Hello,

Our robotics club wants a new 200 g antweight combat robot: a wedge at the front, two driven wheels, and a horizontal spinner above the body. We build our robots ourselves, and this will be one a year.

Ready to fight, it must weigh no more than 200 g, which is the class limit. With its blade locked it has to fit a case pocket 120 x 115 x 50 mm. The arena is indoors, with a smooth painted floor and loose debris. The front edge should scrape that floor across its full width, so that low opponents can't get under us.

We want at least 1 m/s across the floor and at least 10 J in the blade. It should reach speed within 2 s, without the robot turning on the spot. A bout lasts three minutes, on one charge. Its own full hits mustn't stop it during a bout.

The event's rules ask for a power switch that we can reach from outside with the robot on its wheels, a light that shows when power is on, and a mechanical blade lock that is fitted whenever the robot is outside the arena. All drives must stop when the radio signal is lost. We use a 2.4 GHz transmitter with four channels.

Our charger takes a two-cell lithium pack by a three-way JST XH balance plug, and we want to charge without opening the robot. Between bouts we repair at a table with hand tools, so a damaged motor must come out without soldering.

The club has a small lathe and mill, filament and resin printers, a drill press and a casting bench. We order sheet cutting, machining and moulded parts from online shops, and electronics and hardware from hobby dealers.

Regards,
The build team

**Design reasoning**

**What 200 g has to survive**

The worst load is the robot's own hit. For 10 J with some margin I aim at 15 J. A rotor of about 13,000 g mm² at 14,500 rpm (1,518 rad/s) stores 0.5 x 1.3e-5 x 1,518² = 15 J. Stopped at a tip radius of 35 mm, it gives 1.3e-5 x 1,518 / 0.035 = 0.56 N s, or about 600 N over a millisecond. The rotor's own mass takes part of that, and I estimate 450 N on the shaft. The whole robot is jerked too: 600 N / 0.195 kg x 0.016 kg puts 49 N on a 16 g battery.

**Wheels behind the wedge, not beside it**

Wheels outside a 100 mm front would make the robot 100 + 2 x (17.5 + 2.3) = 140 mm wide, and the pocket is 115. A front narrowed to 75 mm would fit, but it leaves about 10 mm on each side of a crosswise battery and its fences, and the drive controller is 19 mm wide.

So the body is a T: a front box 100 mm wide and 59 long, then a tail 56 mm wide with a wheel on each side. The hubs end at 47.8 mm from the centre line, inside the box's 50. The weapon motor is at the front, the battery crosswise behind it and the electronics in the two wings.

The robot stands on its tyres and the wedge edge, leaning 7.4° nose down, so its weight keeps the edge on the floor. The slope is 57° to the underside and 64° to the floor: it stops an opponent more than it lifts one.

**One arm, straight on the motor**

A belt drive would spare the motor's bearings, but it needs a second shaft, pulleys and bearings, and there are only 5 g to spare. I put the blade directly on a 2207 drone outrunner with an M5 shaft: 1,960 rpm/V x 7.4 V = 14,500 rpm.

At 1.16 m/s and 242 turns a second, a one-armed blade can bite 4.8 mm into an opponent between passes. A two-armed bar gets 2.4 mm and tends to skate. The single arm needs a counterweight, whose rim is 8.5 mm inside the tip circle and so doesn't spoil the bite.

The blade is 4 mm wear steel, laser-cut, with a reamed bore. At its weakest section, near radius 14, 600 N x 21 mm over 75 mm³ gives about 170 MPa, far below yield. The tip passes about 17 mm ahead of the wedge edge and 22 mm above the floor.

The shaft is the tighter place. The blade's middle is 8 mm above the middle of the upper bearing: 450 N x 8 mm / 5.9 mm³ = 610 MPa in the hollow 4 mm titanium shaft, under its yield of roughly 830. But 450 N is a mean: the hit's peak, the step up to its 5 mm end and repeated hits must be worked out before the shaft is shown to hold. The upper bearing sees 450 x 16.5 / 8.5 = 870 N, three to four times its static rating. Hard hits will dent it and may stop the blade in a bout. This stays open: the blade needs a motor with larger bearings, or a bearing of its own.

A one-second soft start needs 1.3e-5 x 1,518 / 1 = 0.02 N m, or 4 A. I estimate that tyres and wedge hold 0.045 N m, so the robot should stay put.

**Printed body, hits along the layers**

For one robot a year, tub and lid are filament prints. ABS wins on mass: about 50 g of prints would gain 11 g in PETG and break the limit. The tub prints on its underside, so sideways hits run along the layers.

Walls are 2 mm, the slope 3 and the floor 1.2. The weapon motor stands in a 30.5 mm well with 1.5 mm of air round its bell, on a floor 5 mm thick. Four M3 screws come up from below. The front corners are solid, because the blade covers only the middle 56 mm of the edge.

The battery's fences bend across the layers. At the pack's ends they are 3 mm thick and 12 long, and 49 N x 2.5 mm over 18 mm³ gives about 7 MPa. A 1.2 mm rib would see about 42, more than such a print is likely to hold.

The lid is 1.6 mm thick, thinned to 1 mm in its panels to save mass. It prints on its top face, so everything that reaches down from it grows upward.

**Two gearmotors in 53 mm**

Each wheel has an N20 gearmotor, 50:1, 600 rpm at 6 V; the transmitter's end points are set to 80%. On a 37 mm tyre that is 1.16 m/s. About half the weight rests on the tyres, 0.48 N each, so with a friction of about 1 they slip at 0.48 x 18.5 mm = 0.009 N m. A stalled gearmotor draws up to 0.8 A on two cells; even at 0.5 A it gives 0.5 x 0.0019 N m/A x 50 x 0.7 = 0.033 N m, so grip sets the push.

The motors lie end to end across the tail. As sold they are 27 mm long and need 54 mm between side walls that leave 53. With the solder tags bent outward each is 25.5, and 2 mm remains.

Hubs are printed ABS with a D bore, a set screw and a trapped nut. The tyres are moulded silicone, stretched on by 4% and located by a bead, without glue.

**Power, wires and the opening in the lid**

The pack is two-cell, 300 mAh. Spin-up with both wheels stalled takes 4 + 2 x 0.8 = 5.6 A. The positive lead passes a 20 A fuse and a screw switch to a 20 A weapon controller and a dual drive controller, which also feeds the receiver.

One opening in the lid serves both the balance plug and the switch. A 2 mm hex key reaches the switch from above, 16 mm outside the blade's circle. The plug's lead has 30 mm of slack for the charger. A metal chip in the plug's mouth could short the cells ahead of the fuse, so insulating tape closes the mouth and wraps the last 4.5 mm of the plug, past its 3.5 mm contact windows. The tape is peeled off for charging and renewed before each bout. A green lamp shows through the rear wall.

The motor leads leave through a slot in the well that is open at the top, so the motor drops in with its bullet connectors on. A tongue on the lid closes the slot and keeps the leads under the bell. No cable crosses a moving joint.

**A pin through the blade**

The hole that balances the blade also takes the lock: a flat printed pin that goes through the lid into a socket in the tub. It holds the arm sideways, within the body's outline, which helps in the case.

**Building and repairing it**

Boards and the soldered loom go in first, then gearmotors, weapon motor, fuse and battery. The lid takes four screws. Tape covers the rear two and binds lid and tub, so it is peeled off before the lid is opened. The balance plug is taped once the lid is on. Wheels follow, with each set screw tightened before the tyre covers it. The blade goes on last and comes off first.

With blade, lid and battery off, the weapon motor comes out by four screws and three bullets. A gearmotor comes out by two screws and a plug, once its wheel is off too.

**Check against the brief**

- Mass, 200 g: estimated at 195 g without the lock; to be weighed.
- Case pocket, 120 x 115 x 50 mm: met; about 102 x 101 x 45 mm with the lock in.
- Edge on the floor: met by the geometry over 100 mm; flatness to be tested.
- 1 m/s: 1.16 m/s at the gearmotor's rated speed; to be timed.
- 10 J: 15 J at unloaded speed; air drag will take some, to be tested.
- Up to speed in 2 s without turning: 1 s by calculation; grip to be tested.
- Three minutes: likely, since even 5.6 A throughout takes 280 of the pack's 300 mAh; to be tested.
- Surviving its own hits: not shown; to be tested once the bearings are changed and the shaft is worked out. The bearings will dent, and the well floor, at an estimated 15 MPa, is unproven and needs a sum at its screw holes.
- Switch, light and lock: met, by a key from above, a lamp fed through the switch, and a 5 x 3 mm pin that sees 0.097 N m / 18.8 mm = 5 N at the motor's peak.
- Stop on signal loss: provided by the receiver and controllers; to be tested before each event.
- Four-channel 2.4 GHz transmitter: three channels are used; the club must name its protocol before the receiver is bought.
- Charging closed: met; the XH plug pulls out 30 mm through the lid.
- Motors out without soldering: met, but spare motors need their leads and plugs fitted beforehand. The switch, fuse holder and weapon controller are one soldered loom and change together.

Weak spots that stay open:

- Opponents lower than 22 mm pass under the blade.
- The motor's bell is bare between lid and blade.
- A 450 N hit on a wheel would bend its 3 mm shaft.
- Nothing is provided to right the robot if it is flipped.
- The blade has no mechanical brake and coasts after power is cut. Its run-down must be timed before the first bout, and the arena must stay shut until the blade stands still. If the event sets a shorter time, the weapon controller must brake.
- The drive has no low-voltage cut-off, so the switch must be opened soon after a bout. A forgotten pack can catch fire at its next charge, so both cells must be measured at the balance plug before each charge, and a pack with a cell under 3 V must be scrapped. The drive needs a cut-off or a low-voltage alarm.
- Debris can enter by the lid's opening. If the balance plug is left untaped after a charge, a metal chip there could short the cells ahead of the fuse. The opening needs a cover.

design.py (build123d, millimetres) builds the pieces and their assembly, and ends with product, the parts list, where each made piece names the folder of its shop programs. Its other words: bodies: what moves as one, the first standing still; joins: how the copies of a body hold; joints: a tree, each at 0 in the pose drawn; loose: taken away before the rest moves; flexible: thin and springy; rolls: how it runs on the floor; cables: drawn only; order: each copy with the way it comes from, and how far; show: about six seconds of the product at work; along: threaded on before the wire is fixed; beside: lies by the product; in_place: wound, tied or threaded where it sits; yearly: how many are made in a year; spec: the ratings, loads, sizes and flows of such a product; turn: leaves its place by turning; drives: what moves each axis; tools: tool points with their payload. Part 1 of 2:

FILE: design.py
"""A 200 g antweight combat robot with a wedge, two wheels and an overhead horizontal spinner.

Chassis frame: x runs aft from the wedge edge, y to the robot's right, z up from the tub's underside.
"""
from math import asin, atan2, cos, degrees, hypot, radians, sin, tan

from build123d import *


UP = (Align.CENTER, Align.CENTER, Align.MIN)
DOWN = (Align.CENTER, Align.CENTER, Align.MAX)
SIDES = (-1, 1)  # left, right

# Tub and lid
BOX_W = 100
BOX_L = 59
TAIL_W = 56
TAIL_END = 94
HEIGHT = 16
LID_T = 1.6
LID_PANEL_T, LID_RIM_W = 1, 3.6  # thinned from below, for the weight limit
RIM_Z = HEIGHT - LID_T
WEDGE_ANGLE = 57  # to the underside
WEDGE_LAND = 0.6  # a printed edge needs a few layers
CREST_X = (HEIGHT - WEDGE_LAND) / tan(radians(WEDGE_ANGLE))
LID_FRONT = 13  # the lid lies flush behind the wedge's crest
LEDGE = 1  # under the lid's front edge
SLOPE_T = 3
WALL = 2
FLOOR = 1.2
RIB = 1.2
FENCE_H, FENCE_L = 3.6, 12
END_FENCE_T = 3  # the pack's fences take its weight in a hit, across the layers
SIDE_FENCE_T, SIDE_FENCE_L, SIDE_FENCE_PITCH = 2.4, 10, 29
PLAY = 0.2  # round what drops into a printed pocket
SLIDE = 0.3  # on the size of an upright hole, which prints small
LEAD_IN, RIB_LEAD_IN = 0.4, 0.3
CRADLE_Z, CRADLE_Y = 8.6, 17.5  # top and inner end of the gearbox cradles
WINDOW_X, WINDOW_Y = 69, -1  # opening for the balance plug and the switch's key
WINDOW_L, WINDOW_W = 10.5, 14.5

# Thread-forming screws
LID_SCREW_D, LID_SCREW_L = 2.5, 8
LID_SCREWS = [(17.5, side * 47) for side in SIDES]
LID_BOSS_D = 6
TAIL_SCREW_D, TAIL_SCREW_L, TAIL_HEAD_D = 2, 8, 4  # countersunk under the tape
TAIL_SCREWS = [(76.5, side * 18.8) for side in SIDES]
SMALL_BOSS_D, POST_D = 5, 3
PILOT = 0.8  # pilot hole over thread diameter

# Weapon motor, a 2207 drone outrunner; heights from its mounting face
WEAPON_X = 21.3
WELL_D = 30.5
WELL_WALL = 1.2
NOTCH_BREAK = 0.8  # blunts the knife edge where the well cuts the slope
PAD_Z = 5  # the well's floor, which takes the hits
MOUNT_PCD, MOUNT_D, MOUNT_ANGLE = 16, 3, 45  # the standard 16 mm M3 cross
MOUNT_SCREW_L, MOUNT_HEAD_D = 8, 6.72  # ISO 10642 M3
BASE_D, BASE_T = 24, 3.5
TUBE_D, TUBE_H = 11, 15
BEARING_BORE, BEARING_D, BEARING_W = 4, 9, 4  # size 684
BEARING_ZS = (2.5, TUBE_H - BEARING_W)
STATOR_D, STATOR_H, STATOR_Z = 22, 7, 5.8
TEETH, TOOTH_W, SHOE_T, YOKE_D = 12, 1.6, 0.8, 13.4
MAGNETS, MAGNET_ARC, AIR_GAP = 14, 21, 0.25
BELL_D, RING_T = 27.5, 0.8
RING_Z, RING_TOP = 4.5, 14
BELL_RIM_H, BELL_RIM_W = 1, 1.2
SPOKES, SPOKE_W, SPOKE_T, SPOKE_ANGLE = 9, 2.3, 1.4, 246
SEAT_D, SEAT_Z = 11, 19
SEAT_TEETH, SEAT_TOOTH_H = 12, 0.4  # a knurled seat: friction drives the blade and slips in a hard hit
STUD_D, STUD_L, STUD_BORE = 5, 14, 2.8  # M5 x 0.8, hollow
STUD_ROOT = 16
PHASE_X, PHASE_Z, PHASE_PITCH = 19.4, PAD_Z + 1.2, 3.7  # the three motor leads
LEAD_SLOT_W, LEAD_SLOT_H = 9.6, 2.6  # open to the rim; the lid's tongue closes it down to this height
BULLET_Y, BULLET_D, BULLET_PIN_D = -24.3, 3.2, 2  # sleeved 2 mm bullet connectors
BULLET_CUP_L, BULLET_PIN_L, BULLET_SOCKET_L = 4, 5.5, 10.5
REST_T = 1.6  # of the rests, keeper and saddles for the connectors
BULLET_STOP_Y = BULLET_Y - BULLET_SOCKET_L - PLAY
REST_YS = (BULLET_Y + BULLET_CUP_L / 2, BULLET_STOP_Y + REST_T / 2)

# Blade; its arm lies along +x
BLADE_T = 4
BLADE_Z = PAD_Z + SEAT_Z
BLADE_ANGLE = -53
BLADE_BORE, BORE_CHAMFER = 5.05, 0.3  # reamed for the M5 shaft
BLADE_HUB_R = 10.5
TIP_R = 35
WAIST_X, WAIST_W, FLANK_R = 19, 10, 39
WEIGHT_R = 26.5
SCOOP_X, SCOOP_Y, SCOOP_R = -1.5, 22.5, 16.5
TRIM_X, TRIM_D = -17.5, 9.5  # the hole that brings the centre of mass on to the axis
ROOT_R = 4
HORN_R = 0.4
WASHER_D, WASHER_HOLE, WASHER_T = 15, 5.3, 1  # ISO 7093 M5
NUT_AF, NUT_HEX_H, NUT_H = 8, 3.3, 5  # DIN 985 M5

# Blade lock: a flat pin that goes down through the blade's hole and the lid into a socket in the tub
LOCK_R, LOCK_ANGLE, LOCK_FLOOR = 18.8, 80, 3  # its socket, about the weapon's axis
LOCK_W, LOCK_T, LOCK_SLIT_W, LOCK_SLIT_L = 5, 3, 1.4, 12
LOCK_BUMP, LOCK_BUMP_L = 0.4, 4  # on each leg; the socket presses it in by 0.2
LOCK_GRIP_W, LOCK_GRIP_L, LOCK_EYE_D = 12, 12, 4  # the eye takes a warning ribbon
LOCK_L = BLADE_Z + BLADE_T + 1 - LOCK_FLOOR
LOCK_AT = (22, 59.5, 0)

# Wheels; heights from the hub's inner face
AXLE_X, AXLE_Z = 85, 7.6
WHEEL_Y = 30.3
TYRE_D, TYRE_W, TYRE_EDGE_R = 37, 16.5, 0.6
HUB_D, HUB_W = 30, 17.5
RECESS_D, RECESS_DEPTH = 22.6, 10.5
TYRE_BORE = 28.8  # drawn as moulded; the rim stretches it 4%, and the tread grows by 1 mm
BEAD_W, BEAD_H = 4, 0.5
SET_SCREW_D, SET_SCREW_L, SET_SCREW_Z = 2.5, 5, 3.2
SQUARE_NUT_AF, SQUARE_NUT_T, SQUARE_NUT_Y = 5, 1.6, 3.4  # DIN 562 M2.5

# N20 gearmotors; heights from the gearbox's face
N20_W, N20_H = 12, 10
GEARBOX_L, CAN_L = 9, 15
TAG_X, TAG_L, TAG_W, TAG_T = 4, 3, 1.8, 0.4  # solder tags as sold
TAG_H = 1.5  # they are bent outward at this height, clear of the other motor's
FACE_PLATE_T, PLATE_T = 1.5, 0.8
AXLE_D, AXLE_FLAT, AXLE_L = 3, 2.5, 10
BUSH_D, BUSH_H = 4, 0.8
FACE_SCREW_D, FACE_SCREW_L, FACE_SCREW_X = 1.6, 3, 4.5
CHEEK_T = 1.5  # side wall in front of the gearbox
GEARBOX_Y = TAIL_W / 2 - CHEEK_T
CAN_END_Y = GEARBOX_Y - GEARBOX_L - CAN_L
FLAT_Y = AXLE_FLAT - AXLE_D / 2

# Battery and electronics; places are the middle of each part
BATTERY_X, BATTERY_L, BATTERY_W, BATTERY_H = 46.5, 45, 17, 12
BATTERY_Z = 1.4  # the floor is thicker under the pack
BATTERY_REAR = BATTERY_X + BATTERY_W / 2
FOAM_L, FOAM_W, FOAM_T = 40, 12, 1.5  # squeezed to 1 mm by the lid
STICKY_T = 1  # double-sided foam tape
STUCK_Z = FLOOR + STICKY_T
ESC_X, ESC_Y, ESC_L, ESC_W, ESC_H = 39.5, -41.8, 22, 12, 4.5
RX_X, RX_Y, RX_L, RX_W, RX_H = 13.5, 27, 18, 11, 3.5
BOARD_X, BOARD_Y, BOARD_L, BOARD_W, BOARD_T = 36, 35.5, 23, 19, 1.2  # drive controller
BOARD_CHIPS = [(0.5, -5, 5, 6, 1.6), (0.5, 5, 5, 6, 1.6), (-7.5, -5, 4, 4, 1), (-6, -0.5, 3, 3, 1.5)]  # two bridges, mixer, regulator: x, y, sizes
XT_X, XT_Y, XT_W, XT_H, XT_PITCH = 37.5, -29.2, 10.2, 5.2, 5  # XT30
XT_BODY_L, XT_NOSE_L, XT_CUP_L, XT_CUP_BORE = 8, 4.5, 2, 1.6
XT_Z = RIM_Z - PLAY - XT_H / 2
SADDLE_PITCH, SADDLE_CHEEK = 10, 1.4
FUSE_L, FUSE_W, FUSE_H, FUSE_HEAD_H, FUSE_BLADE_T = 10.9, 3.8, 8.7, 2.5, 0.8  # low-profile mini blade fuse
HOLDER_X, HOLDER_Y, HOLDER_L, HOLDER_W, HOLDER_H = 64.9, -12.2, 13.6, 6, 7.2
SPLICE_X, SPLICE_Y, SPLICE_D, SPLICE_L = 58.6, -3, 4, 8
SWITCH_X, SWITCH_Y, SWITCH_Z, SWITCH_W, SWITCH_H = 72.3, 4.5, 4.8, 12.7, 6.35  # under the rear right corner of the lid's opening
SWITCH_TAG_L, SWITCH_TAG_W, SWITCH_TAG_T, SWITCH_TAG_Z, SWITCH_SEAT_Z = 2.2, 3, 0.5, 1, 3.55
SWITCH_SCREW_D, SWITCH_SCREW_L, SWITCH_HEAD_D = 2, 10, 4.48  # ISO 10642 M2
SWITCH_HOLES = [(-4.4, -4.4), (4.4, 4.4)]
INLET_TAG_Y = -4.5  # from the switch's middle
LAMP_Z, LAMP_D, LAMP_L, LAMP_FLANGE_D, LAMP_FLANGE_T = 3.6, 3, 4.2, 3.8, 1  # power lamp in the rear wall
LAMP_PITCH, LAMP_LEAD_L = 2.54, 3

# JST side-entry connectors: ways, pitch, width, depth, height, and how far the plug stands out
JST_PH = (2, 2, 5.9, 7.6, 4.8, 1.8)
JST_GH = (2, 1.25, 5.75, 4.05, 4.25, 1.6)
JST_SH = (4, 1, 6, 4.25, 2.9, 1.8)
JST_SH_PAIR = (2, 1, 4, 4.25, 2.9, 1.8)
SHROUD, GRIP = 0.6, 0.02
PORT_IN = 0.8  # from the board's edge
POWER_PORT = (BOARD_L / 2 - PORT_IN, -6.3, 0)  # mouth on the board: x, y and the way it faces
MOTOR_PORTS = [(BOARD_L / 2 - PORT_IN, y, 0) for y in (-0.1, 6.1)]  # left, right
RADIO_PORT = (PORT_IN - BOARD_L / 2, 5, 180)
THROTTLE_PORT = (RX_X + RX_W / 2 - PORT_IN, RX_Y - 2.4, STUCK_Z + RX_H)  # on the receiver, facing aft

# JST XH three-way balance plug
XH_W, XH_T, XH_L, XH_PITCH = 8.2, 4.1, 7.5, 2.5
XH_EAR_W, XH_RIB_H = 9.8, 0.7
XH_AT, XH_RISE, XH_YAW = (66.8, -0.3, 13.2), 50, -15  # its wire end, and how it leans in the opening

# Tape and label
TAPE_T, TAPE_W = 0.2, 19
BAND_FRONT = 32
BAND_END_X, BAND_END_Y = 38, 15  # where the last turn ends
PATCH_FRONT, PATCH_Y, PATCH_L, PATCH_LAP = 74.4, 1, 44.5, 5  # two strips; the upper one ends short of the lower
PLUG_TAPE_L = 4.5  # along the balance plug, past its contact windows
LABEL_X, LABEL_Y, LABEL_L, LABEL_W, LABEL_T = 23.5, -28.5, 20, 23, 0.15

# The robot rests on its tyres and the wedge edge
TILT = degrees(asin(TYRE_D / 2 / hypot(AXLE_X, AXLE_Z)) - atan2(AXLE_Z, AXLE_X))
CHASSIS = Rot(0, -TILT, 0)


def plan(inset=0.0, front=0.0):
    """The T-shaped plan of the body."""
    with BuildSketch(mode=Mode.PRIVATE) as outline:
        with Locations((front, 0)):
            Rectangle(BOX_L - front - inset, BOX_W - 2 * inset, align=(Align.MIN, Align.CENTER))
            Rectangle(TAIL_END - front - inset, TAIL_W - 2 * inset, align=(Align.MIN, Align.CENTER))
    return outline.sketch


def wedge(inset=0.0):
    """The body's side view from the slope aft, drawn across the whole width."""
    toe = inset / sin(radians(WEDGE_ANGLE))
    with BuildPart(mode=Mode.PRIVATE) as prism:
        with BuildSketch(Plane.XZ):
            Polygon((toe, 0), (TAIL_END, 0), (TAIL_END, HEIGHT), (toe + CREST_X, HEIGHT), (toe, WEDGE_LAND), align=None)
        extrude(amount=BOX_W / 2, both=True)
    return prism.part


def lock_slot(grow=0.0):
    """The plan of the lock's socket, with its wall if grown."""
    with BuildSketch(mode=Mode.PRIVATE) as slot:
        with Locations((WEAPON_X, 0)), PolarLocations(LOCK_R, 1, LOCK_ANGLE):
            Rectangle(LOCK_T + 2 * (PLAY + grow), LOCK_W + 2 * (PLAY + grow))
    return slot.sketch


def make_tub():
    with BuildPart() as room:
        extrude(Pos(0, 0, FLOOR) * plan(WALL), amount=HEIGHT)
        add(wedge(SLOPE_T), mode=Mode.INTERSECT)
        with BuildSketch(Plane.XZ.shift_origin((LID_FRONT + LEDGE, 0, RIM_Z - LEDGE / 2))):
            Polygon((0, 0), (0, HEIGHT), (-HEIGHT, HEIGHT), (-HEIGHT, -HEIGHT), align=None)  # leaves the ledge, on a 45 degree corbel
        extrude(amount=BOX_W / 2, both=True, mode=Mode.SUBTRACT)
    with BuildPart() as tub:
        extrude(plan(), amount=HEIGHT)
        add(room.part, mode=Mode.SUBTRACT)
        with Locations((LID_FRONT - PLAY, 0, RIM_Z)):
            Box(TAIL_END, BOX_W, LID_T, align=(Align.MIN, Align.CENTER, Align.MIN), mode=Mode.SUBTRACT)  # rebate for the lid

        # Guard wall round the bell, solid corners under the lid screws, and the wall of the lock's socket
        with Locations((WEAPON_X, 0)):
            Cylinder(WELL_D / 2 + WELL_WALL, RIM_Z, align=UP)
            Box(WEAPON_X, WELL_D + 2 * WELL_WALL, RIM_Z, align=(Align.MAX, Align.CENTER, Align.MIN))
        with BuildSketch():
            for x, y in LID_SCREWS:
                with Locations((x - LID_BOSS_D, y)):
                    RectangleRounded(3 * LID_BOSS_D, LID_BOSS_D, 1)
            add(lock_slot(RIB + LEAD_IN))
        extrude(amount=RIM_Z)
        add(wedge(), mode=Mode.INTERSECT)

        # Weapon motor well
        with Locations((WEAPON_X, 0, PAD_Z)):
            Cylinder(WELL_D / 2, HEIGHT, align=UP, mode=Mode.SUBTRACT)
            Hole(BEARING_D / 2, PAD_Z - FLOOR)
        chamfer(tub.edges().filter_by(GeomType.ELLIPSE), NOTCH_BREAK)
        with Locations((PHASE_X, -WELL_D / 2, PAD_Z)):
            Box(LEAD_SLOT_W, 4 * WELL_WALL, HEIGHT, align=UP, mode=Mode.SUBTRACT)
        with BuildSketch(Plane.XZ.shift_origin((PHASE_X, 0, RIM_Z)).offset(WELL_D / 2)):
            Trapezoid(LEAD_SLOT_W + 2 * LEAD_IN, LEAD_IN, 45, rotation=180, align=(Align.CENTER, Align.MIN))  # lead-in for the lid's tongue
        extrude(amount=2 * WELL_WALL, both=True, mode=Mode.SUBTRACT)
        extrude(Pos(0, 0, LOCK_FLOOR) * lock_slot(), amount=HEIGHT, mode=Mode.SUBTRACT)
        with Locations(Location((WEAPON_X, 0, 0), (180, 0, 0))):
            with PolarLocations(MOUNT_PCD / 2, 4, MOUNT_ANGLE):
                CounterSinkHole(MOUNT_D / 2 + PLAY, MOUNT_HEAD_D / 2, PAD_Z, 90)

        # Gearbox cradles, open above, with a slot for each shaft and a rib under each motor's end
        for side in SIDES:
            with Locations((TAIL_END, side * (CRADLE_Y + TAIL_W / 2) / 2, 0)):
                Box(TAIL_END - AXLE_X + N20_W / 2 + WALL, TAIL_W / 2 - CRADLE_Y, CRADLE_Z, align=(Align.MAX, Align.CENTER, Align.MIN))
            with Locations((TAIL_END, side * (CAN_END_Y + 2 * WALL), 0)):
                Box(TAIL_END - AXLE_X + N20_W / 2, WALL, FLOOR + FENCE_H, align=(Align.MAX, Align.CENTER, Align.MIN))
        with Locations(*TAIL_SCREWS):
            Cylinder(SMALL_BOSS_D / 2, RIM_Z, align=UP)

        # Posts of the switch; they bring its top under the balance plug, which then can't be pushed in
        with Locations((SWITCH_X, SWITCH_Y)):
            with Locations(*SWITCH_HOLES):
                Cylinder(SMALL_BOSS_D / 2, SWITCH_Z, align=UP)
            with Locations(*[(x, -y) for x, y in SWITCH_HOLES]):
                Cylinder(POST_D / 2, SWITCH_Z, align=UP)

        # Pockets of the gearmotors
        with BuildSketch(Plane.XZ.shift_origin((AXLE_X, 0, AXLE_Z))):
            Circle(N20_W / 2 + PLAY)
            Rectangle(N20_W + 2 * PLAY, N20_H, mode=Mode.INTERSECT)
            Rectangle(N20_W + 2 * PLAY, HEIGHT, align=(Align.CENTER, Align.MIN))
            with Locations((0, CRADLE_Z - AXLE_Z)):
                Trapezoid(N20_W + 2 * (PLAY + LEAD_IN), LEAD_IN, 45, rotation=180, align=(Align.CENTER, Align.MIN))
        extrude(amount=GEARBOX_Y, both=True, mode=Mode.SUBTRACT)
        for side in SIDES:
            with Locations((AXLE_X, side * (GEARBOX_Y - (GEARBOX_L + PLAY) / 2), AXLE_Z - N20_H / 2)):
                Box(N20_W + 2 * PLAY, GEARBOX_L + PLAY, HEIGHT, align=UP, mode=Mode.SUBTRACT)
        for side in SIDES:
            with BuildSketch(Plane((AXLE_X, side * (TAIL_W - CHEEK_T) / 2, AXLE_Z), (1, 0, 0), (0, -1, 0))):
                Circle(BUSH_D / 2 + PLAY)
                Rectangle(BUSH_D + 2 * PLAY, HEIGHT, align=(Align.CENTER, Align.MIN))
                with Locations((0, RIM_Z - AXLE_Z)):
                    RegularPolygon(BUSH_D / 2 + PLAY + LEAD_IN, 4)
                with GridLocations(2 * FACE_SCREW_X, 0, 2, 1):
                    Circle(FACE_SCREW_D / 2 + PLAY)
            extrude(amount=CHEEK_T / 2, both=True, mode=Mode.SUBTRACT)

        # Bed of the battery, and fences for it and the fuse holder
        with Locations((BATTERY_X, 0)):
            Box(BATTERY_W + 2 * (PLAY + RIB), BATTERY_L + 2 * (PLAY + RIB), BATTERY_Z, align=UP)
        with BuildSketch(Plane.XY.offset(FLOOR)):
            with Locations((BATTERY_X, 0)):
                with GridLocations(0, BATTERY_L + 2 * PLAY + END_FENCE_T, 1, 2):
                    Rectangle(FENCE_L, END_FENCE_T)
                with GridLocations(BATTERY_W + 2 * PLAY + SIDE_FENCE_T, SIDE_FENCE_PITCH, 2, 2):
                    Rectangle(SIDE_FENCE_T, SIDE_FENCE_L)
            with Locations((HOLDER_X, HOLDER_Y)), GridLocations(HOLDER_W + 2 * PLAY + RIB, 0, 2, 1):
                Rectangle(RIB, FENCE_L)
        extrude(amount=FENCE_H)
        chamfer(tub.edges(Select.LAST).group_by(Axis.Z)[-1], RIB_LEAD_IN)

        # Two saddles, on which the XT30 pair lies loose just under the lid
        for side in SIDES:
            with BuildSketch(Plane.YZ.shift_origin((0, XT_Y, XT_Z - XT_H / 2)).offset(XT_X + side * SADDLE_PITCH / 2)):
                with Locations((0, SADDLE_CHEEK)):
                    Rectangle(XT_W + 2 * PLAY + 2 * RIB, XT_Z - XT_H / 2 + SADDLE_CHEEK, align=(Align.CENTER, Align.MAX))
                    Trapezoid(XT_W + 2 * (PLAY + RIB_LEAD_IN), RIB_LEAD_IN, 45, rotation=180, align=(Align.CENTER, Align.MIN), mode=Mode.SUBTRACT)
                Rectangle(XT_W + 2 * PLAY, XT_H, align=(Align.CENTER, Align.MIN), mode=Mode.SUBTRACT)
            extrude(amount=REST_T / 2, both=True)

        # Grooved rests and an end stop for the bullets, which lift out once the lid is off
        with Locations((PHASE_X, BULLET_STOP_Y)):
            Box(3 * PHASE_PITCH + RIB, RIB, PHASE_Z - 1, align=(Align.CENTER, Align.MAX, Align.MIN))
        for y in REST_YS:
            with BuildSketch(Plane.XZ.offset(-y)):
                with Locations((PHASE_X, 0)):
                    Rectangle(3 * PHASE_PITCH + RIB, PHASE_Z - 1, align=(Align.CENTER, Align.MIN))
                with Locations((PHASE_X, PHASE_Z + PLAY)), GridLocations(PHASE_PITCH, 0, 3, 1):
                    Circle(BULLET_D / 2 + PLAY, mode=Mode.SUBTRACT)
            extrude(amount=REST_T / 2, both=True)

        # Pilot holes, and the holes for the switch's screws and the lamp
        with Locations((0, 0, RIM_Z)):
            with Locations(*LID_SCREWS):
                CounterSinkHole(PILOT * LID_SCREW_D / 2, LID_SCREW_D / 2 + 0.1, LID_SCREW_L, 90)
            with Locations(*TAIL_SCREWS):
                CounterSinkHole(PILOT * TAIL_SCREW_D / 2, TAIL_SCREW_D / 2 + 0.1, TAIL_SCREW_L, 90)
        with Locations((SWITCH_X, SWITCH_Y)), Locations(*[Location(place, (180, 0, 0)) for place in SWITCH_HOLES]):
            CounterSinkHole(SWITCH_SCREW_D / 2 + PLAY, SWITCH_HEAD_D / 2, SWITCH_Z, 90)
        with Locations(Location((TAIL_END - WALL, 0, LAMP_Z), (0, -90, 0))):
            Hole((LAMP_D + SLIDE) / 2, WALL)
    return tub.part


def make_lid():
    """z = 0 is the face that lies on the tub's rim."""
    with BuildPart() as lid:
        with BuildSketch():
            add(plan(front=LID_FRONT))
            with Locations((WEAPON_X, 0)):
                Circle(WELL_D / 2, mode=Mode.SUBTRACT)
            with Locations((WINDOW_X, WINDOW_Y)):
                RectangleRounded(WINDOW_L, WINDOW_W, 0.8, mode=Mode.SUBTRACT)
        extrude(amount=LID_T)

        # Thin panels; the rim, a bar over the battery and the surrounds of all openings keep the full thickness
        with BuildSketch():
            add(plan(LID_RIM_W, front=LID_FRONT + WALL))
            with Locations((WEAPON_X, 0)):
                Circle(WELL_D / 2 + WALL, mode=Mode.SUBTRACT)
            with Locations((BATTERY_X, 0)):
                Rectangle(FOAM_W, BOX_W, mode=Mode.SUBTRACT)
            with Locations((WINDOW_X, WINDOW_Y)):
                RectangleRounded(WINDOW_L + 2 * WALL, WINDOW_W + 2 * WALL, WALL, mode=Mode.SUBTRACT)
            with Locations(*LID_SCREWS, *TAIL_SCREWS):
                Circle(LID_BOSS_D / 2 + 1, mode=Mode.SUBTRACT)
            add(lock_slot(WALL), mode=Mode.SUBTRACT)
        extrude(amount=LID_T - LID_PANEL_T, mode=Mode.SUBTRACT)

        # Lips that find the side and rear walls
        with BuildSketch():
            with Locations(((LID_FRONT + BOX_L) / 2 + WALL, 0)), GridLocations(0, BOX_W - 2 * (WALL + PLAY) - RIB, 1, 2):
                Rectangle(BOX_L / 2, RIB)
            with Locations((TAIL_END - WALL - PLAY - RIB / 2, 0)):
                Rectangle(RIB, TAIL_W / 2)
        extrude(amount=-RIB)
        chamfer(lid.edges().group_by(Axis.Z)[0], RIB_LEAD_IN)

        # Tongue that closes the slot over the motor leads and keeps them under the bell
        with BuildSketch():
            with Locations((PHASE_X, -WELL_D / 2 - WELL_WALL)):
                Rectangle(LEAD_SLOT_W - 2 * PLAY, 3 * WELL_WALL, align=(Align.CENTER, Align.MIN))
            with Locations((WEAPON_X, 0)):
                Circle(WELL_D / 2, mode=Mode.SUBTRACT)
        extrude(amount=PAD_Z + LEAD_SLOT_H - RIM_Z)
        chamfer(lid.edges().group_by(Axis.Z)[0], RIB_LEAD_IN)

        # Keeper over the bullets
        with Locations((PHASE_X, REST_YS[-1], LID_T)):
            Box(3 * PHASE_PITCH - 1, REST_T, HEIGHT - PHASE_Z - BULLET_D / 2 - PLAY, align=DOWN)

        # Saddles over the gearmotors; their ends close the shaft slots
        with Locations((AXLE_X, 0, LID_T)):
            with GridLocations(0, 2 * GEARBOX_Y - GEARBOX_L - CAN_L, 1, 2):
                Box(BUSH_D + 2 * PLAY, GEARBOX_L + CAN_L - 2 * PLAY, HEIGHT - AXLE_Z - N20_H / 2, align=DOWN)

        with Locations((0, 0, LID_T)):
            with Locations(*LID_SCREWS):
                Hole(LID_SCREW_D / 2 + PLAY)
            with Locations(*TAIL_SCREWS):
                CounterSinkHole(TAIL_SCREW_D / 2 + PLAY, TAIL_HEAD_D / 2, counter_sink_angle=90)

        # Slot for the blade lock
        extrude(lock_slot(), amount=LID_T, mode=Mode.SUBTRACT)
        chamfer(lid.edges(Select.LAST).group_by(Axis.Z)[-1], RIB_LEAD_IN)
    return lid.part


def make_blade():
    with BuildSketch() as arm:
        Circle(TIP_R)
        Rectangle(TIP_R + 1, 2 * BLADE_HUB_R, align=(Align.MIN, Align.CENTER), mode=Mode.INTERSECT)
        with Locations((WAIST_X, 0)), GridLocations(0, WAIST_W + 2 * FLANK_R, 1, 2):
            Circle(FLANK_R, mode=Mode.SUBTRACT)
        with Locations((BLADE_HUB_R / 2, 0)):
            Rectangle(TIP_R, TIP_R, align=(Align.MIN, Align.CENTER), mode=Mode.INTERSECT)
    with BuildSketch() as counterweight:
        Circle(WEIGHT_R)
        with Locations((SCOOP_X, 0)), GridLocations(0, 2 * SCOOP_Y, 1, 2):
            Circle(SCOOP_R, mode=Mode.SUBTRACT)
        Rectangle(2 * WEIGHT_R, 3 * WEIGHT_R, align=(Align.MAX, Align.CENTER), mode=Mode.INTERSECT)
    with BuildPart() as blade:
        with BuildSketch() as outline:
            Circle(BLADE_HUB_R)
            add(arm.sketch)
            add(counterweight.sketch)
            fillet([v for v in outline.vertices() if abs(hypot(v.X, v.Y) - BLADE_HUB_R) < 0.01], ROOT_R)
            fillet([v for v in outline.vertices() if v.X < 0 and abs(v.Y) > BLADE_HUB_R + ROOT_R], HORN_R)
        extrude(amount=BLADE_T)
        with Locations((TRIM_X, 0)):
            Hole(TRIM_D / 2)
        with Locations(Rot(180, 0, 0)):
            CounterSinkHole(BLADE_BORE / 2, BLADE_BORE / 2 + BORE_CHAMFER, counter_sink_angle=90)
    return blade.part


def bead(radius):
    """The section of the tyre's bead and the hub's groove, as (r, z) points on that radius."""
    low, high = (TYRE_W - BEAD_W) / 2, (TYRE_W + BEAD_W) / 2
    return [(radius, low - 2 * BEAD_H), (radius - BEAD_H, low), (radius - BEAD_H, high), (radius, high + 2 * BEAD_H)]


def make_hub():
    web = HUB_W - RECESS_DEPTH
    with BuildPart() as hub:
        with BuildSketch(Plane.XZ) as section:
            Polygon((0, 0), (HUB_D / 2, 0), *bead(HUB_D / 2), (HUB_D / 2, HUB_W), (RECESS_D / 2, HUB_W), (RECESS_D / 2, web), (0, web), align=None)
            chamfer([v for v in section.vertices() if v.X > RECESS_D / 2 + 1 and v.Y in (0, HUB_W)], LEAD_IN)
        revolve(axis=Axis.Z)

        # Blind D bore for the N20 shaft, whose end sets the wheel's gap
        with BuildSketch():
            Circle((AXLE_D + SLIDE) / 2)
            with Locations((0, FLAT_Y + SLIDE / 2)):
                Rectangle(2 * AXLE_D, AXLE_D, align=(Align.CENTER, Align.MIN), mode=Mode.SUBTRACT)
        extrude(amount=GEARBOX_Y + AXLE_L - WHEEL_Y, mode=Mode.SUBTRACT)
        Cone((AXLE_D + SLIDE) / 2 + LEAD_IN, FLAT_Y, (AXLE_D + SLIDE) / 2 + LEAD_IN - FLAT_Y, align=UP, mode=Mode.SUBTRACT)

        # Trap for the square nut, and the way for the set screw and its key
        with Locations((0, SQUARE_NUT_Y + SQUARE_NUT_T)):
            Box(SQUARE_NUT_AF + SLIDE, SQUARE_NUT_T + SLIDE, SET_SCREW_Z + SQUARE_NUT_AF / 2, align=(Align.CENTER, Align.MAX, Align.MIN), mode=Mode.SUBTRACT)
        with BuildSketch(Plane.XZ.shift_origin((0, 0, SET_SCREW_Z))):
            Circle(SET_SCREW_D / 2 + PLAY)
        extrude(amount=-HUB_D / 2, mode=Mode.SUBTRACT)
    return hub.part


def make_tyre():
    with BuildPart() as tyre:
        with BuildSketch(Plane.XZ) as section:
            Polygon((TYRE_BORE / 2, 0), (TYRE_D / 2, 0), (TYRE_D / 2, TYRE_W), (TYRE_BORE / 2, TYRE_W), *reversed(bead(TYRE_BORE / 2)), align=None)
            fillet(section.vertices().group_by(Axis.X)[-1], TYRE_EDGE_R)
        revolve(axis=Axis.Z)
    return tyre.part


def make_blade_lock():
    """Its tip is at the origin. The slit leaves two springy legs, whose bumps hold it in the socket."""
    with BuildPart() as lock:
        with BuildSketch():
            Rectangle(LOCK_L, LOCK_W, align=(Align.MIN, Align.CENTER))
            Polygon((0, -LOCK_W / 2), (LOCK_BUMP_L / 2, -LOCK_W / 2 - LOCK_BUMP), (LOCK_BUMP_L, -LOCK_W / 2),
                    (LOCK_BUMP_L, LOCK_W / 2), (LOCK_BUMP_L / 2, LOCK_W / 2 + LOCK_BUMP), (0, LOCK_W / 2), align=None)
            SlotOverall(2 * LOCK_SLIT_L, LOCK_SLIT_W, mode=Mode.SUBTRACT)
            with Locations((LOCK_L + LOCK_GRIP_L / 2, 0)):
                RectangleRounded(LOCK_GRIP_L, LOCK_GRIP_W, 2)
                Circle(LOCK_EYE_D / 2, mode=Mode.SUBTRACT)
        extrude(amount=LOCK_T)
    return lock.part


def make_battery_pad():
    with BuildPart() as pad:
        with BuildSketch():
            RectangleRounded(FOAM_W, FOAM_L, 2)
        extrude(amount=FOAM_T)
    return pad.part


# Bought: the weapon motor


def make_motor_base():
    with BuildPart() as base:
        with BuildSketch():
            Circle(BASE_D / 2)
            with PolarLocations(BASE_D / 2 + 1, 4):
                Circle(BASE_D / 5, mode=Mode.SUBTRACT)
            with PolarLocations(MOUNT_PCD / 2, 4, MOUNT_ANGLE):
                Circle(MOUNT_D / 2, mode=Mode.SUBTRACT)
        extrude(amount=BASE_T)
        Cylinder(TUBE_D / 2, TUBE_H, align=UP)
        Hole(BEARING_D / 2 - 0.6)
        Cylinder(BEARING_D / 2, BEARING_ZS[0] + BEARING_W, align=UP, mode=Mode.SUBTRACT)
        with Locations((0, 0, BEARING_ZS[1])):
            Cylinder(BEARING_D / 2, BEARING_W, align=UP, mode=Mode.SUBTRACT)
    return base.part


def ring(outer, inner, height, z=0.0):
    with BuildPart() as part:
        with BuildSketch(Plane.XY.offset(z)):
            Circle(outer / 2)
            Circle(inner / 2, mode=Mode.SUBTRACT)
        extrude(amount=height)
    return part.part


def make_bearing_outer():
    return ring(BEARING_D, BEARING_BORE + 1.7, BEARING_W)


def make_bearing_inner():
    return ring(BEARING_BORE + 1.6, BEARING_BORE, BEARING_W)


def make_stator():
    with BuildPart() as stator:
        with BuildSketch(Plane.XY.offset(STATOR_Z)):
            Circle(STATOR_D / 2)
            Circle(STATOR_D / 2 - SHOE_T, mode=Mode.SUBTRACT)
            with PolarLocations(STATOR_D / 2, TEETH, 180 / TEETH):
                Rectangle(4 * SHOE_T, 1.2, mode=Mode.SUBTRACT)
            with PolarLocations((STATOR_D + YOKE_D) / 4 - SHOE_T / 2, TEETH):
                Rectangle((STATOR_D - YOKE_D) / 2, TOOTH_W)
            Circle(YOKE_D / 2)
            Circle(TUBE_D / 2, mode=Mode.SUBTRACT)
        extrude(amount=STATOR_H)
    return stator.part


def make_coil():
    """Three layers of turns round one tooth, fuller toward the shoe."""
    with BuildPart() as coil:
        for layer in range(3):
            with BuildSketch(Plane.YZ.offset(YOKE_D / 2 + 0.1 + layer)):
                with Locations((0, STATOR_Z + STATOR_H / 2)):
                    SlotOverall(STATOR_H + 3.2 + 0.2 * layer, 3.2 + 0.5 * layer, rotation=90)
                    Rectangle(TOOTH_W, STATOR_H, mode=Mode.SUBTRACT)
            extrude(amount=1)
    return coil.part


def make_magnet():
    with BuildPart() as magnet:
        with BuildSketch(Plane.XZ):
            with Locations((STATOR_D / 2 + AIR_GAP, STATOR_Z)):
                Rectangle((BELL_D - STATOR_D) / 2 - RING_T - AIR_GAP, STATOR_H, align=(Align.MIN, Align.MIN))
        revolve(axis=Axis.Z, revolution_arc=MAGNET_ARC)
    return magnet.part


def make_rotor_ring():
    return ring(BELL_D, BELL_D - 2 * RING_T, RING_TOP - RING_Z, RING_Z)


def make_bell():
    rim, top = RING_TOP + BELL_RIM_H, SEAT_Z - SEAT_TOOTH_H
    knee = (BELL_D / 2 - BELL_RIM_W, rim + 1.3)
    with BuildPart() as bell:
        with BuildSketch(Plane.XZ):
            Polygon((SEAT_D / 2, top - SPOKE_T - 0.4), (knee[0], knee[1] - SPOKE_T), (BELL_D / 2, knee[1] - SPOKE_T), (BELL_D / 2, rim), knee, (SEAT_D / 2, top - 0.4), align=None)
        revolve(axis=Axis.Z)
        with BuildSketch():
            with PolarLocations(BELL_D / 4, SPOKES):
                Rectangle(BELL_D / 2 + 1, SPOKE_W)
        extrude(amount=SEAT_Z, mode=Mode.INTERSECT)
        add(ring(BELL_D, BELL_D - 2 * BELL_RIM_W, BELL_RIM_H, RING_TOP))
        add(ring(SEAT_D + 1, STUD_D, top - STUD_ROOT, STUD_ROOT))
        add(ring(BEARING_BORE + 1.6, BEARING_BORE, STUD_ROOT - TUBE_H, TUBE_H))
        with Locations((0, 0, top)), PolarLocations(SEAT_D / 2 - 1, SEAT_TEETH):
            Box(2, 1, SEAT_TOOTH_H, align=UP)
    return bell.part


def make_motor_shaft():
    with BuildPart() as shaft:
        with Locations((0, 0, BEARING_ZS[0])):
            Cylinder(BEARING_BORE / 2, STUD_ROOT - BEARING_ZS[0], align=UP)
        with Locations((0, 0, STUD_ROOT)):
            Cylinder(STUD_D / 2, SEAT_Z + STUD_L - STUD_ROOT, align=UP)
        chamfer(shaft.edges().sort_by(Axis.Z)[-1], LEAD_IN)
        Hole(1)
        with Locations((0, 0, SEAT_Z + STUD_L)):
            Hole(STUD_BORE / 2, STUD_L)
    return shaft.part


def make_shaft_screw():
    """The M2 end screw with its washer, which keeps the shaft in the bearings."""
    with BuildPart() as screw:
        with Locations((0, 0, BEARING_ZS[0])):
            Cylinder(1, 4, align=UP)
            Cylinder(BEARING_BORE / 2 + 0.7, 0.5, align=DOWN)
            Cylinder(1.9, 1.8, align=DOWN)
    return screw.part


def make_blade_washer():
    with BuildPart() as washer:
        Cylinder(WASHER_D / 2, WASHER_T, align=UP)
        fillet(washer.edges().sort_by(Axis.Z)[-1], 0.2 * WASHER_T)
        Hole(WASHER_HOLE / 2)
    return washer.part


def make_blade_nut():
    corner = NUT_AF / 2 / cos(radians(30))
    with BuildPart() as nut:
        with BuildSketch(Plane.XZ) as section:
            Polygon((STUD_D / 2, 0), (NUT_AF / 2, 0), (corner + 0.1, 0.4), (corner + 0.1, NUT_HEX_H - 0.4), (NUT_AF / 2 - 0.1, NUT_HEX_H), (NUT_AF / 2 - 0.1, NUT_H),
                    (STUD_D / 2 + 0.5, NUT_H), (STUD_D / 2 + 0.5, NUT_H - 0.4), (STUD_D / 2, NUT_H - 0.4), align=None)
            fillet(section.vertices().group_by(Axis.Y)[-1].sort_by(Axis.X)[-1], 0.6)
        revolve(axis=Axis.Z)
        with BuildSketch():
            RegularPolygon(corner, 6)
        extrude(amount=NUT_H, mode=Mode.INTERSECT)
    return nut.part


# Bought: the gearmotors


def make_gearbox():
    with BuildPart() as gearbox:
        Box(N20_W, N20_H, FACE_PLATE_T, align=DOWN)
        with Locations((0, 0, -GEARBOX_L), (0, 0, -0.6 * GEARBOX_L)):
            Box(N20_W, N20_H, PLATE_T, align=UP)
        with Locations(*[(side * (N20_W / 2 - 1.1), -side * (N20_H / 2 - 1.1)) for side in SIDES]):
            Cylinder(1, GEARBOX_L, align=DOWN)  # posts
        with Locations((-2.6, -1.8, PLATE_T - GEARBOX_L)):
            Cylinder(2.9, 1.2, align=UP)  # first wheel
        with Locations((2.6, 1.8, -0.6 * GEARBOX_L)):
            Cylinder(2.9, 1.2, align=DOWN)  # second wheel
        Cylinder(BUSH_D / 2, BUSH_H, align=UP)
        Hole(AXLE_D / 2 + 0.03, FACE_PLATE_T)
        with GridLocations(2 * FACE_SCREW_X, 0, 2, 1):
            Hole(FACE_SCREW_D / 2, FACE_PLATE_T)
    return gearbox.part


def make_gearmotor_can():
    with BuildPart() as can:
        with BuildSketch(Plane.XY.offset(-GEARBOX_L)):
            Circle(N20_W / 2)
            Rectangle(N20_W + 1, N20_H, mode=Mode.INTERSECT)
        extrude(amount=-CAN_L)
        with Locations((0, 0, -GEARBOX_L - CAN_L)):
            Cylinder(2.5, 1, align=DOWN)  # rear bearing
            with GridLocations(2 * TAG_X, 0, 2, 1):
                Box(TAG_T, TAG_W, TAG_H, align=DOWN)
            with Locations((0, 0, -TAG_H)), GridLocations(2 * TAG_X + TAG_T + TAG_L - TAG_H, 0, 2, 1):
                Box(TAG_L - TAG_H, TAG_W, TAG_T, align=UP)  # the tags' ends, bent outward
    return can.part


def make_gearmotor_shaft():
    with BuildPart() as shaft:
        with BuildSketch(Plane.XY.offset(-FACE_PLATE_T - 0.1)):
            Circle(3.1)
            with PolarLocations(3.2, 22):
                Rectangle(0.7, 0.45)  # output wheel
        extrude(amount=-2.4)
        with Locations((0, 0, AXLE_L)):
            Cylinder(AXLE_D / 2, AXLE_L + FACE_PLATE_T + 1, align=DOWN)
        chamfer(shaft.edges().sort_by(Axis.Z)[-1], 0.3)
        with Locations((0, FLAT_Y, BUSH_H + PLAY)):
            Box(AXLE_D, AXLE_D, AXLE_L, align=(Align.CENTER, Align.MIN, Align.MIN), mode=Mode.SUBTRACT)
    return shaft.part


# Bought: battery, controllers, switch and connectors


def sleeved(length, width, height, edge):
    """A pack or a board in shrink sleeve."""
    with BuildPart() as unit:
        Box(length, width, height, align=UP)
        fillet(unit.edges(), edge)
    return unit.part


def make_battery():
    return sleeved(BATTERY_W, BATTERY_L, BATTERY_H, 1.5)


def make_weapon_controller():
    return sleeved(ESC_L, ESC_W, ESC_H, 0.8)


def make_drive_controller():
    with BuildPart() as board:
        Box(BOARD_L, BOARD_W, BOARD_T, align=UP)
        for x, y, *sizes in BOARD_CHIPS:
            with Locations((x, y, BOARD_T)):
                Box(*sizes, align=UP)
    return board.part


def make_receiver():
    return sleeved(RX_W, RX_L, RX_H, 0.6)


def sticky_pad(length, width):
    with BuildPart() as pad:
        Box(length - 2, width - 2, STICKY_T, align=UP)
    return pad.part


def make_controller_pad():
    return sticky_pad(ESC_L, ESC_W)


def make_drive_pad():
    return sticky_pad(BOARD_L, BOARD_W)


def make_receiver_pad():
    return sticky_pad(RX_W, RX_L)


def xt30(nose):
    """One half of an XT30 pair, its mating face on z = 0. The bevelled side keys it."""
    def keyed(inset):
        with BuildSketch(mode=Mode.PRIVATE) as outline:
            Rectangle(XT_W - 2 * inset, XT_H - 2 * inset)
            chamfer(outline.vertices().group_by(Axis.X)[0], 1.2 - inset / 2)
        return outline.sketch

    with BuildPart() as half:
        extrude(keyed(0), amount=XT_BODY_L)
        with Locations((0, 0, XT_BODY_L)), GridLocations(XT_PITCH, 0, 2, 1):
            Cylinder(1.2, XT_CUP_L, align=UP)
            Cylinder(XT_CUP_BORE / 2, XT_CUP_L, align=UP, mode=Mode.SUBTRACT)
        if nose:
            extrude(keyed(SHROUD - GRIP), amount=-XT_NOSE_L)
        else:
            extrude(keyed(SHROUD), amount=XT_NOSE_L, mode=Mode.SUBTRACT)
    return half.part


def make_battery_plug():
    return xt30(nose=True)


def make_harness_socket():
    return xt30(nose=False)


def fuse_body(height):
    """What goes into the holder: the body and a blade at each side of it."""
    with BuildPart(mode=Mode.PRIVATE) as body:
        Box(FUSE_W - 0.8, FUSE_L / 2, height, align=DOWN)
        Box(FUSE_BLADE_T, FUSE_L, height, align=DOWN)
    return body.part


def make_main_fuse():
    """Its head stands on z = 0."""
    with BuildPart() as fuse:
        Box(FUSE_W, FUSE_L, FUSE_HEAD_H, align=UP)
        add(fuse_body(FUSE_H - FUSE_HEAD_H))
    return fuse.part


def make_fuse_holder():
    with BuildPart() as holder:
        Box(HOLDER_W, HOLDER_L, HOLDER_H, align=DOWN)
        fillet(holder.edges().filter_by(Axis.Z), 1)
        with BuildSketch():
            Rectangle(FUSE_W - 0.8 + PLAY, FUSE_L / 2 + PLAY)
            Rectangle(FUSE_BLADE_T - GRIP, FUSE_L + PLAY)  # sprung contacts
        extrude(amount=FUSE_HEAD_H - FUSE_H - PLAY, mode=Mode.SUBTRACT)
    return holder.part


def make_splice():
    with BuildPart() as splice:
        Cylinder(SPLICE_D / 2, SPLICE_L)
        fillet(splice.edges().filter_by(GeomType.CIRCLE), 0.4)
    return splice.part


def make_power_lamp():
    """The face of its flange is on z = 0."""
    with BuildPart() as lamp:
        Cylinder(LAMP_D / 2, LAMP_L - LAMP_D / 2, align=UP)
        with Locations((0, 0, LAMP_L - LAMP_D / 2)):
            Sphere(LAMP_D / 2)
        Cylinder(LAMP_FLANGE_D / 2, LAMP_FLANGE_T, align=DOWN)
        with Locations((0, 0, -LAMP_FLANGE_T)), GridLocations(0, LAMP_PITCH, 1, 2):
            Box(0.5, 0.5, LAMP_LEAD_L, align=DOWN)
    return lamp.part


def make_phase_plug():
    """Its shoulder is on z = 0, and its sprung pin points up."""
    with BuildPart() as plug:
        Cylinder(BULLET_PIN_D / 2 + GRIP, BULLET_PIN_L, align=UP)
        chamfer(plug.edges().sort_by(Axis.Z)[-1], LEAD_IN)
        with Locations((0, 0, 1)), PolarLocations(0, 2, angular_range=180):
            Box(BULLET_D, 0.3, BULLET_PIN_L, align=UP, mode=Mode.SUBTRACT)  # slits that leave four springy fingers
        Cylinder(BULLET_D / 2, BULLET_CUP_L, align=DOWN)
    return plug.part


def make_phase_socket():
    with BuildPart() as socket:
        Cylinder(BULLET_D / 2, BULLET_SOCKET_L, align=UP)
        Hole(BULLET_PIN_D / 2, BULLET_PIN_L + 1)
    return socket.part


def make_switch_body():
    with BuildPart() as body:
        Box(SWITCH_W, SWITCH_W, SWITCH_H, align=UP)
        fillet(body.edges().filter_by(Axis.Z), 1)
        with Locations((-SWITCH_W / 2, INLET_TAG_Y, SWITCH_TAG_Z)):
            Box(2 * SWITCH_TAG_L, SWITCH_TAG_W, SWITCH_TAG_T, align=DOWN)  # tag from the fuse
        with Locations((0, SWITCH_W / 2, SWITCH_TAG_Z)):
            Box(SWITCH_TAG_W, 2 * SWITCH_TAG_L, SWITCH_TAG_T, align=DOWN)  # tag to the controllers and the lamp
        with Locations((0, 0, SWITCH_SEAT_Z)):
            Cylinder(3, SWITCH_H, align=UP, mode=Mode.SUBTRACT)
        Hole(1.5)
        with Locations(*SWITCH_HOLES):
            Hole(SWITCH_SCREW_D / 2)
    return body.part


def make_switch_screw():
    """The M3 contact screw, head up; the head joins the two tags when it is seated. The lid keeps it captive."""
    with BuildPart() as screw:
        Cylinder(1.5, SWITCH_SEAT_Z, align=UP)
        with Locations((0, 0, SWITCH_SEAT_Z)):
            Cylinder(2.75, 1.7, align=UP)
        with BuildSketch(Plane.XY.offset(SWITCH_SEAT_Z + 1.7)):
            RegularPolygon(1, 6, major_radius=False)
        extrude(amount=-1.2, mode=Mode.SUBTRACT)
    return screw.part


def jst_nose(series, wall):
    """The section that a plug and its socket share, with its key."""
    ways, pitch, width, depth, height, proud = series
    with BuildSketch(Plane.YZ, mode=Mode.PRIVATE) as section:
        with Locations((0, height / 2)):
            Rectangle(width - 2 * wall, height - 2 * wall)
        with Locations((0, height - SHROUD)):
            Rectangle(pitch, SHROUD)
    return section.sketch


def jst_socket(series):
    """Its mouth is on x = 0 and faces +x; it stands on z = 0."""
    ways, pitch, width, depth, height, proud = series
    with BuildPart() as socket:
        Box(depth, width, height, align=(Align.MAX, Align.CENTER, Align.MIN))
        extrude(jst_nose(series, SHROUD), amount=0.7 * depth, dir=(-1, 0, 0), mode=Mode.SUBTRACT)
    return socket.part


def jst_plug(series):
    ways, pitch, width, depth, height, proud = series
    with BuildPart() as plug:
        with Locations((0, 0, height / 2)):
            Box(proud, width - 0.4, height - 0.6, align=(Align.MIN, Align.CENTER, Align.CENTER))
        extrude(jst_nose(series, SHROUD - GRIP), amount=0.7 * depth, dir=(-1, 0, 0))
    return plug.part


def make_power_socket():
    return jst_socket(JST_PH)


def make_power_plug():
    return jst_plug(JST_PH)


def make_motor_socket():
    return jst_socket(JST_GH)


def make_motor_plug():
    return jst_plug(JST_GH)


def make_radio_socket():
    return jst_socket(JST_SH)


def make_radio_plug():
    return jst_plug(JST_SH)


def make_throttle_socket():
    return jst_socket(JST_SH_PAIR)


def make_throttle_plug():
    return jst_plug(JST_SH_PAIR)


def make_balance_plug():
    """The wires enter on x = 0; the charger's pins enter at the far end."""
    along = (Align.MIN, Align.CENTER, Align.CENTER)
    with BuildPart() as plug:
        Box(XH_L, XH_W, XH_T, align=along)
        Box(0.9, XH_EAR_W, XH_T, align=along)  # grip flange
        with BuildSketch(Plane.XZ):
            Polygon((0, 0), (XH_L, 0), (XH_L, XH_T / 2), (XH_L - 1.5, XH_T / 2 + XH_RIB_H), (0, XH_T / 2 + XH_RIB_H), align=None)
        rib = extrude(amount=0.4, both=True, mode=Mode.PRIVATE)
        with GridLocations(0, 2 * XH_PITCH - 0.6, 1, 2):
            add(rib)  # keying ribs
        with Locations((XH_L, 0, 0.7)), GridLocations(0, XH_PITCH, 1, 3):
            Box(8, 0.9, 0.9, mode=Mode.SUBTRACT)  # pin holes
        with Locations((XH_L, 0, -XH_T / 2)), GridLocations(0, XH_PITCH, 1, 3):
            Box(7, 1.2, 2.4, mode=Mode.SUBTRACT)  # windows for the contacts' barbs
    return plug.part


def make_square_nut():
    with BuildPart() as nut:
        Box(SQUARE_NUT_AF, SQUARE_NUT_AF, SQUARE_NUT_T, align=UP)
        Hole(SET_SCREW_D / 2)
    return nut.part

# Bought: tape and label


def make_tape_band():
    """Overlapping turns round the front box; the last comes up the right side and ends on the lid."""
    with BuildPart() as band:
        with Locations((BAND_FRONT, 0, HEIGHT / 2)):
            Box(BOX_L - BAND_FRONT, BOX_W + 2 * TAPE_T, HEIGHT + 2 * TAPE_T, align=(Align.MIN, Align.CENTER, Align.CENTER))
        with Locations((BAND_END_X, BAND_END_Y, HEIGHT / 2)):
            Box(TAPE_W, BOX_W / 2 - BAND_END_Y + 2 * TAPE_T, HEIGHT + 4 * TAPE_T, align=(Align.MIN, Align.MIN, Align.CENTER))
        Box(2 * TAIL_END, BOX_W, HEIGHT, align=UP, mode=Mode.SUBTRACT)
        with Locations((WEAPON_X, 0, HEIGHT)):
            Cylinder(WELL_D / 2, 1, mode=Mode.SUBTRACT)  # trimmed round the well
    return band.part


def make_tape_patch():
    with BuildPart() as patch:
        with Locations((PATCH_FRONT, PATCH_Y - PATCH_L / 2)):
            Box(TAPE_W, PATCH_L, TAPE_T, align=(Align.MIN, Align.MIN, Align.MIN))
        with Locations((TAIL_END, PATCH_Y - PATCH_L / 2)):
            Box(TAPE_W, PATCH_L - PATCH_LAP, 2 * TAPE_T, align=(Align.MAX, Align.MIN, Align.MIN))
    return patch.part


def make_plug_tape():
    """Wound round the balance plug's free end and folded over its mouth, in the plug's own frame."""
    back = (Align.MAX, Align.CENTER, Align.CENTER)
    with BuildPart() as tape:
        with Locations((XH_L + TAPE_T, 0, XH_RIB_H / 2)):
            Box(PLUG_TAPE_L + TAPE_T, XH_W + 2 * TAPE_T, XH_T + XH_RIB_H + 2 * TAPE_T, align=back)
        with Locations((XH_L, 0, XH_RIB_H / 2)):
            Box(PLUG_TAPE_L, XH_W, XH_T + XH_RIB_H, align=back, mode=Mode.SUBTRACT)
    return tape.part


def make_label():
    """Its rear edge laps on to the tape band."""
    lap = BAND_FRONT - LABEL_X
    underside = [(-LABEL_L / 2, 0), (lap - 1, 0), (lap, TAPE_T), (LABEL_L / 2, TAPE_T)]
    with BuildPart() as label:
        with BuildSketch(Plane.XZ):
            Polygon(*underside, *[(x, z + LABEL_T) for x, z in reversed(underside)], align=None)
        extrude(amount=LABEL_W / 2, both=True)
    return label.part


# Places


def at(x, y, z, turn=(0, 0, 0)):
    return CHASSIS * Location((x, y, z), turn)


def point(x, y, z):
    return [round(v, 3) for v in at(x, y, z).position]


def on_axle(side, y):
    """z points outward along the axle, and y up."""
    return at(AXLE_X, side * y, AXLE_Z, (0, 0, 90 + 90 * side)) * Rot(90, 0, 0)


def on_board(x, y, facing=0):
    return Location((BOARD_X + x, BOARD_Y + y, STUCK_Z + BOARD_T), (0, 0, facing))


MOTOR = at(WEAPON_X, 0, PAD_Z)
BLADE = at(WEAPON_X, 0, BLADE_Z)
SWITCH = at(SWITCH_X, SWITCH_Y, SWITCH_Z)
HOLDER = at(HOLDER_X, HOLDER_Y, FLOOR + HOLDER_H)
BULLETS = [at(PHASE_X + k * PHASE_PITCH, BULLET_Y, PHASE_Z, (90, 0, 0)) for k in (-1, 0, 1)]
BALANCE_PLUG = Pos(XH_AT) * Rot(0, 0, XH_YAW) * Rot(0, -XH_RISE, 0)
FLIP = Rot(180, 0, 0)

# Wiring
MAIN_WIRE, PHASE_WIRE, FEED_WIRE, BALANCE_WIRE, MOTOR_WIRE, SIGNAL_WIRE = 1.6, 1.4, 1.2, 1, 0.9, 0.8  # 22 to 30 AWG
BEND = 3.1  # bend radius over wire diameter
INNER, MIDDLE, OUTER = [BATTERY_REAR + BATTERY_L / 2 + s for s in (0.6, 2.2, 4.1)]  # wires pass the pack's rear corners along x + |y| = these
LOW_Z, FEED_Z, SIGNAL_Z, HIGH_Z, BALANCE_Z = 2.6, 5.9, 7.6, 9.8, 12  # levels of the runs


def wire(d, colour, *corners):
    """A silicone wire through corners of the chassis frame, bent round each."""
    corners = [Vector(c) for c in corners]
    ways = [(b - a).normalized() for a, b in zip(corners, corners[1:])]
    through = [(corners[0], ways[0])]
    for corner, before, after in zip(corners[1:], ways, ways[1:]):
        reach = BEND * d * tan(radians(before.get_angle(after)) / 2)
        through += [(corner - before * reach, before), (corner + after * reach, after)]
    through.append((corners[-1], ways[-1]))
    through = [through[0]] + [b for a, b in zip(through, through[1:]) if (b[0] - a[0]).length > 0.05]
    return {"d": d, "finish": f"{colour} rubber", "through": [["chassis", point(*p), point(*way)] for p, way in through]}


def pins(series, place):
    """Where the wires leave a JST plug."""
    ways, pitch, width, depth, height, proud = series
    return [(place * Pos(proud, (k - (ways - 1) / 2) * pitch, height / 2)).position for k in range(ways)]


def past_corner(side, line, x, y, z):
    """The slanted run past a rear corner of the pack, from the wing at that |y| to the tail at that x."""
    return [(line - y, side * y, z), (x, side * (line - x), z)]
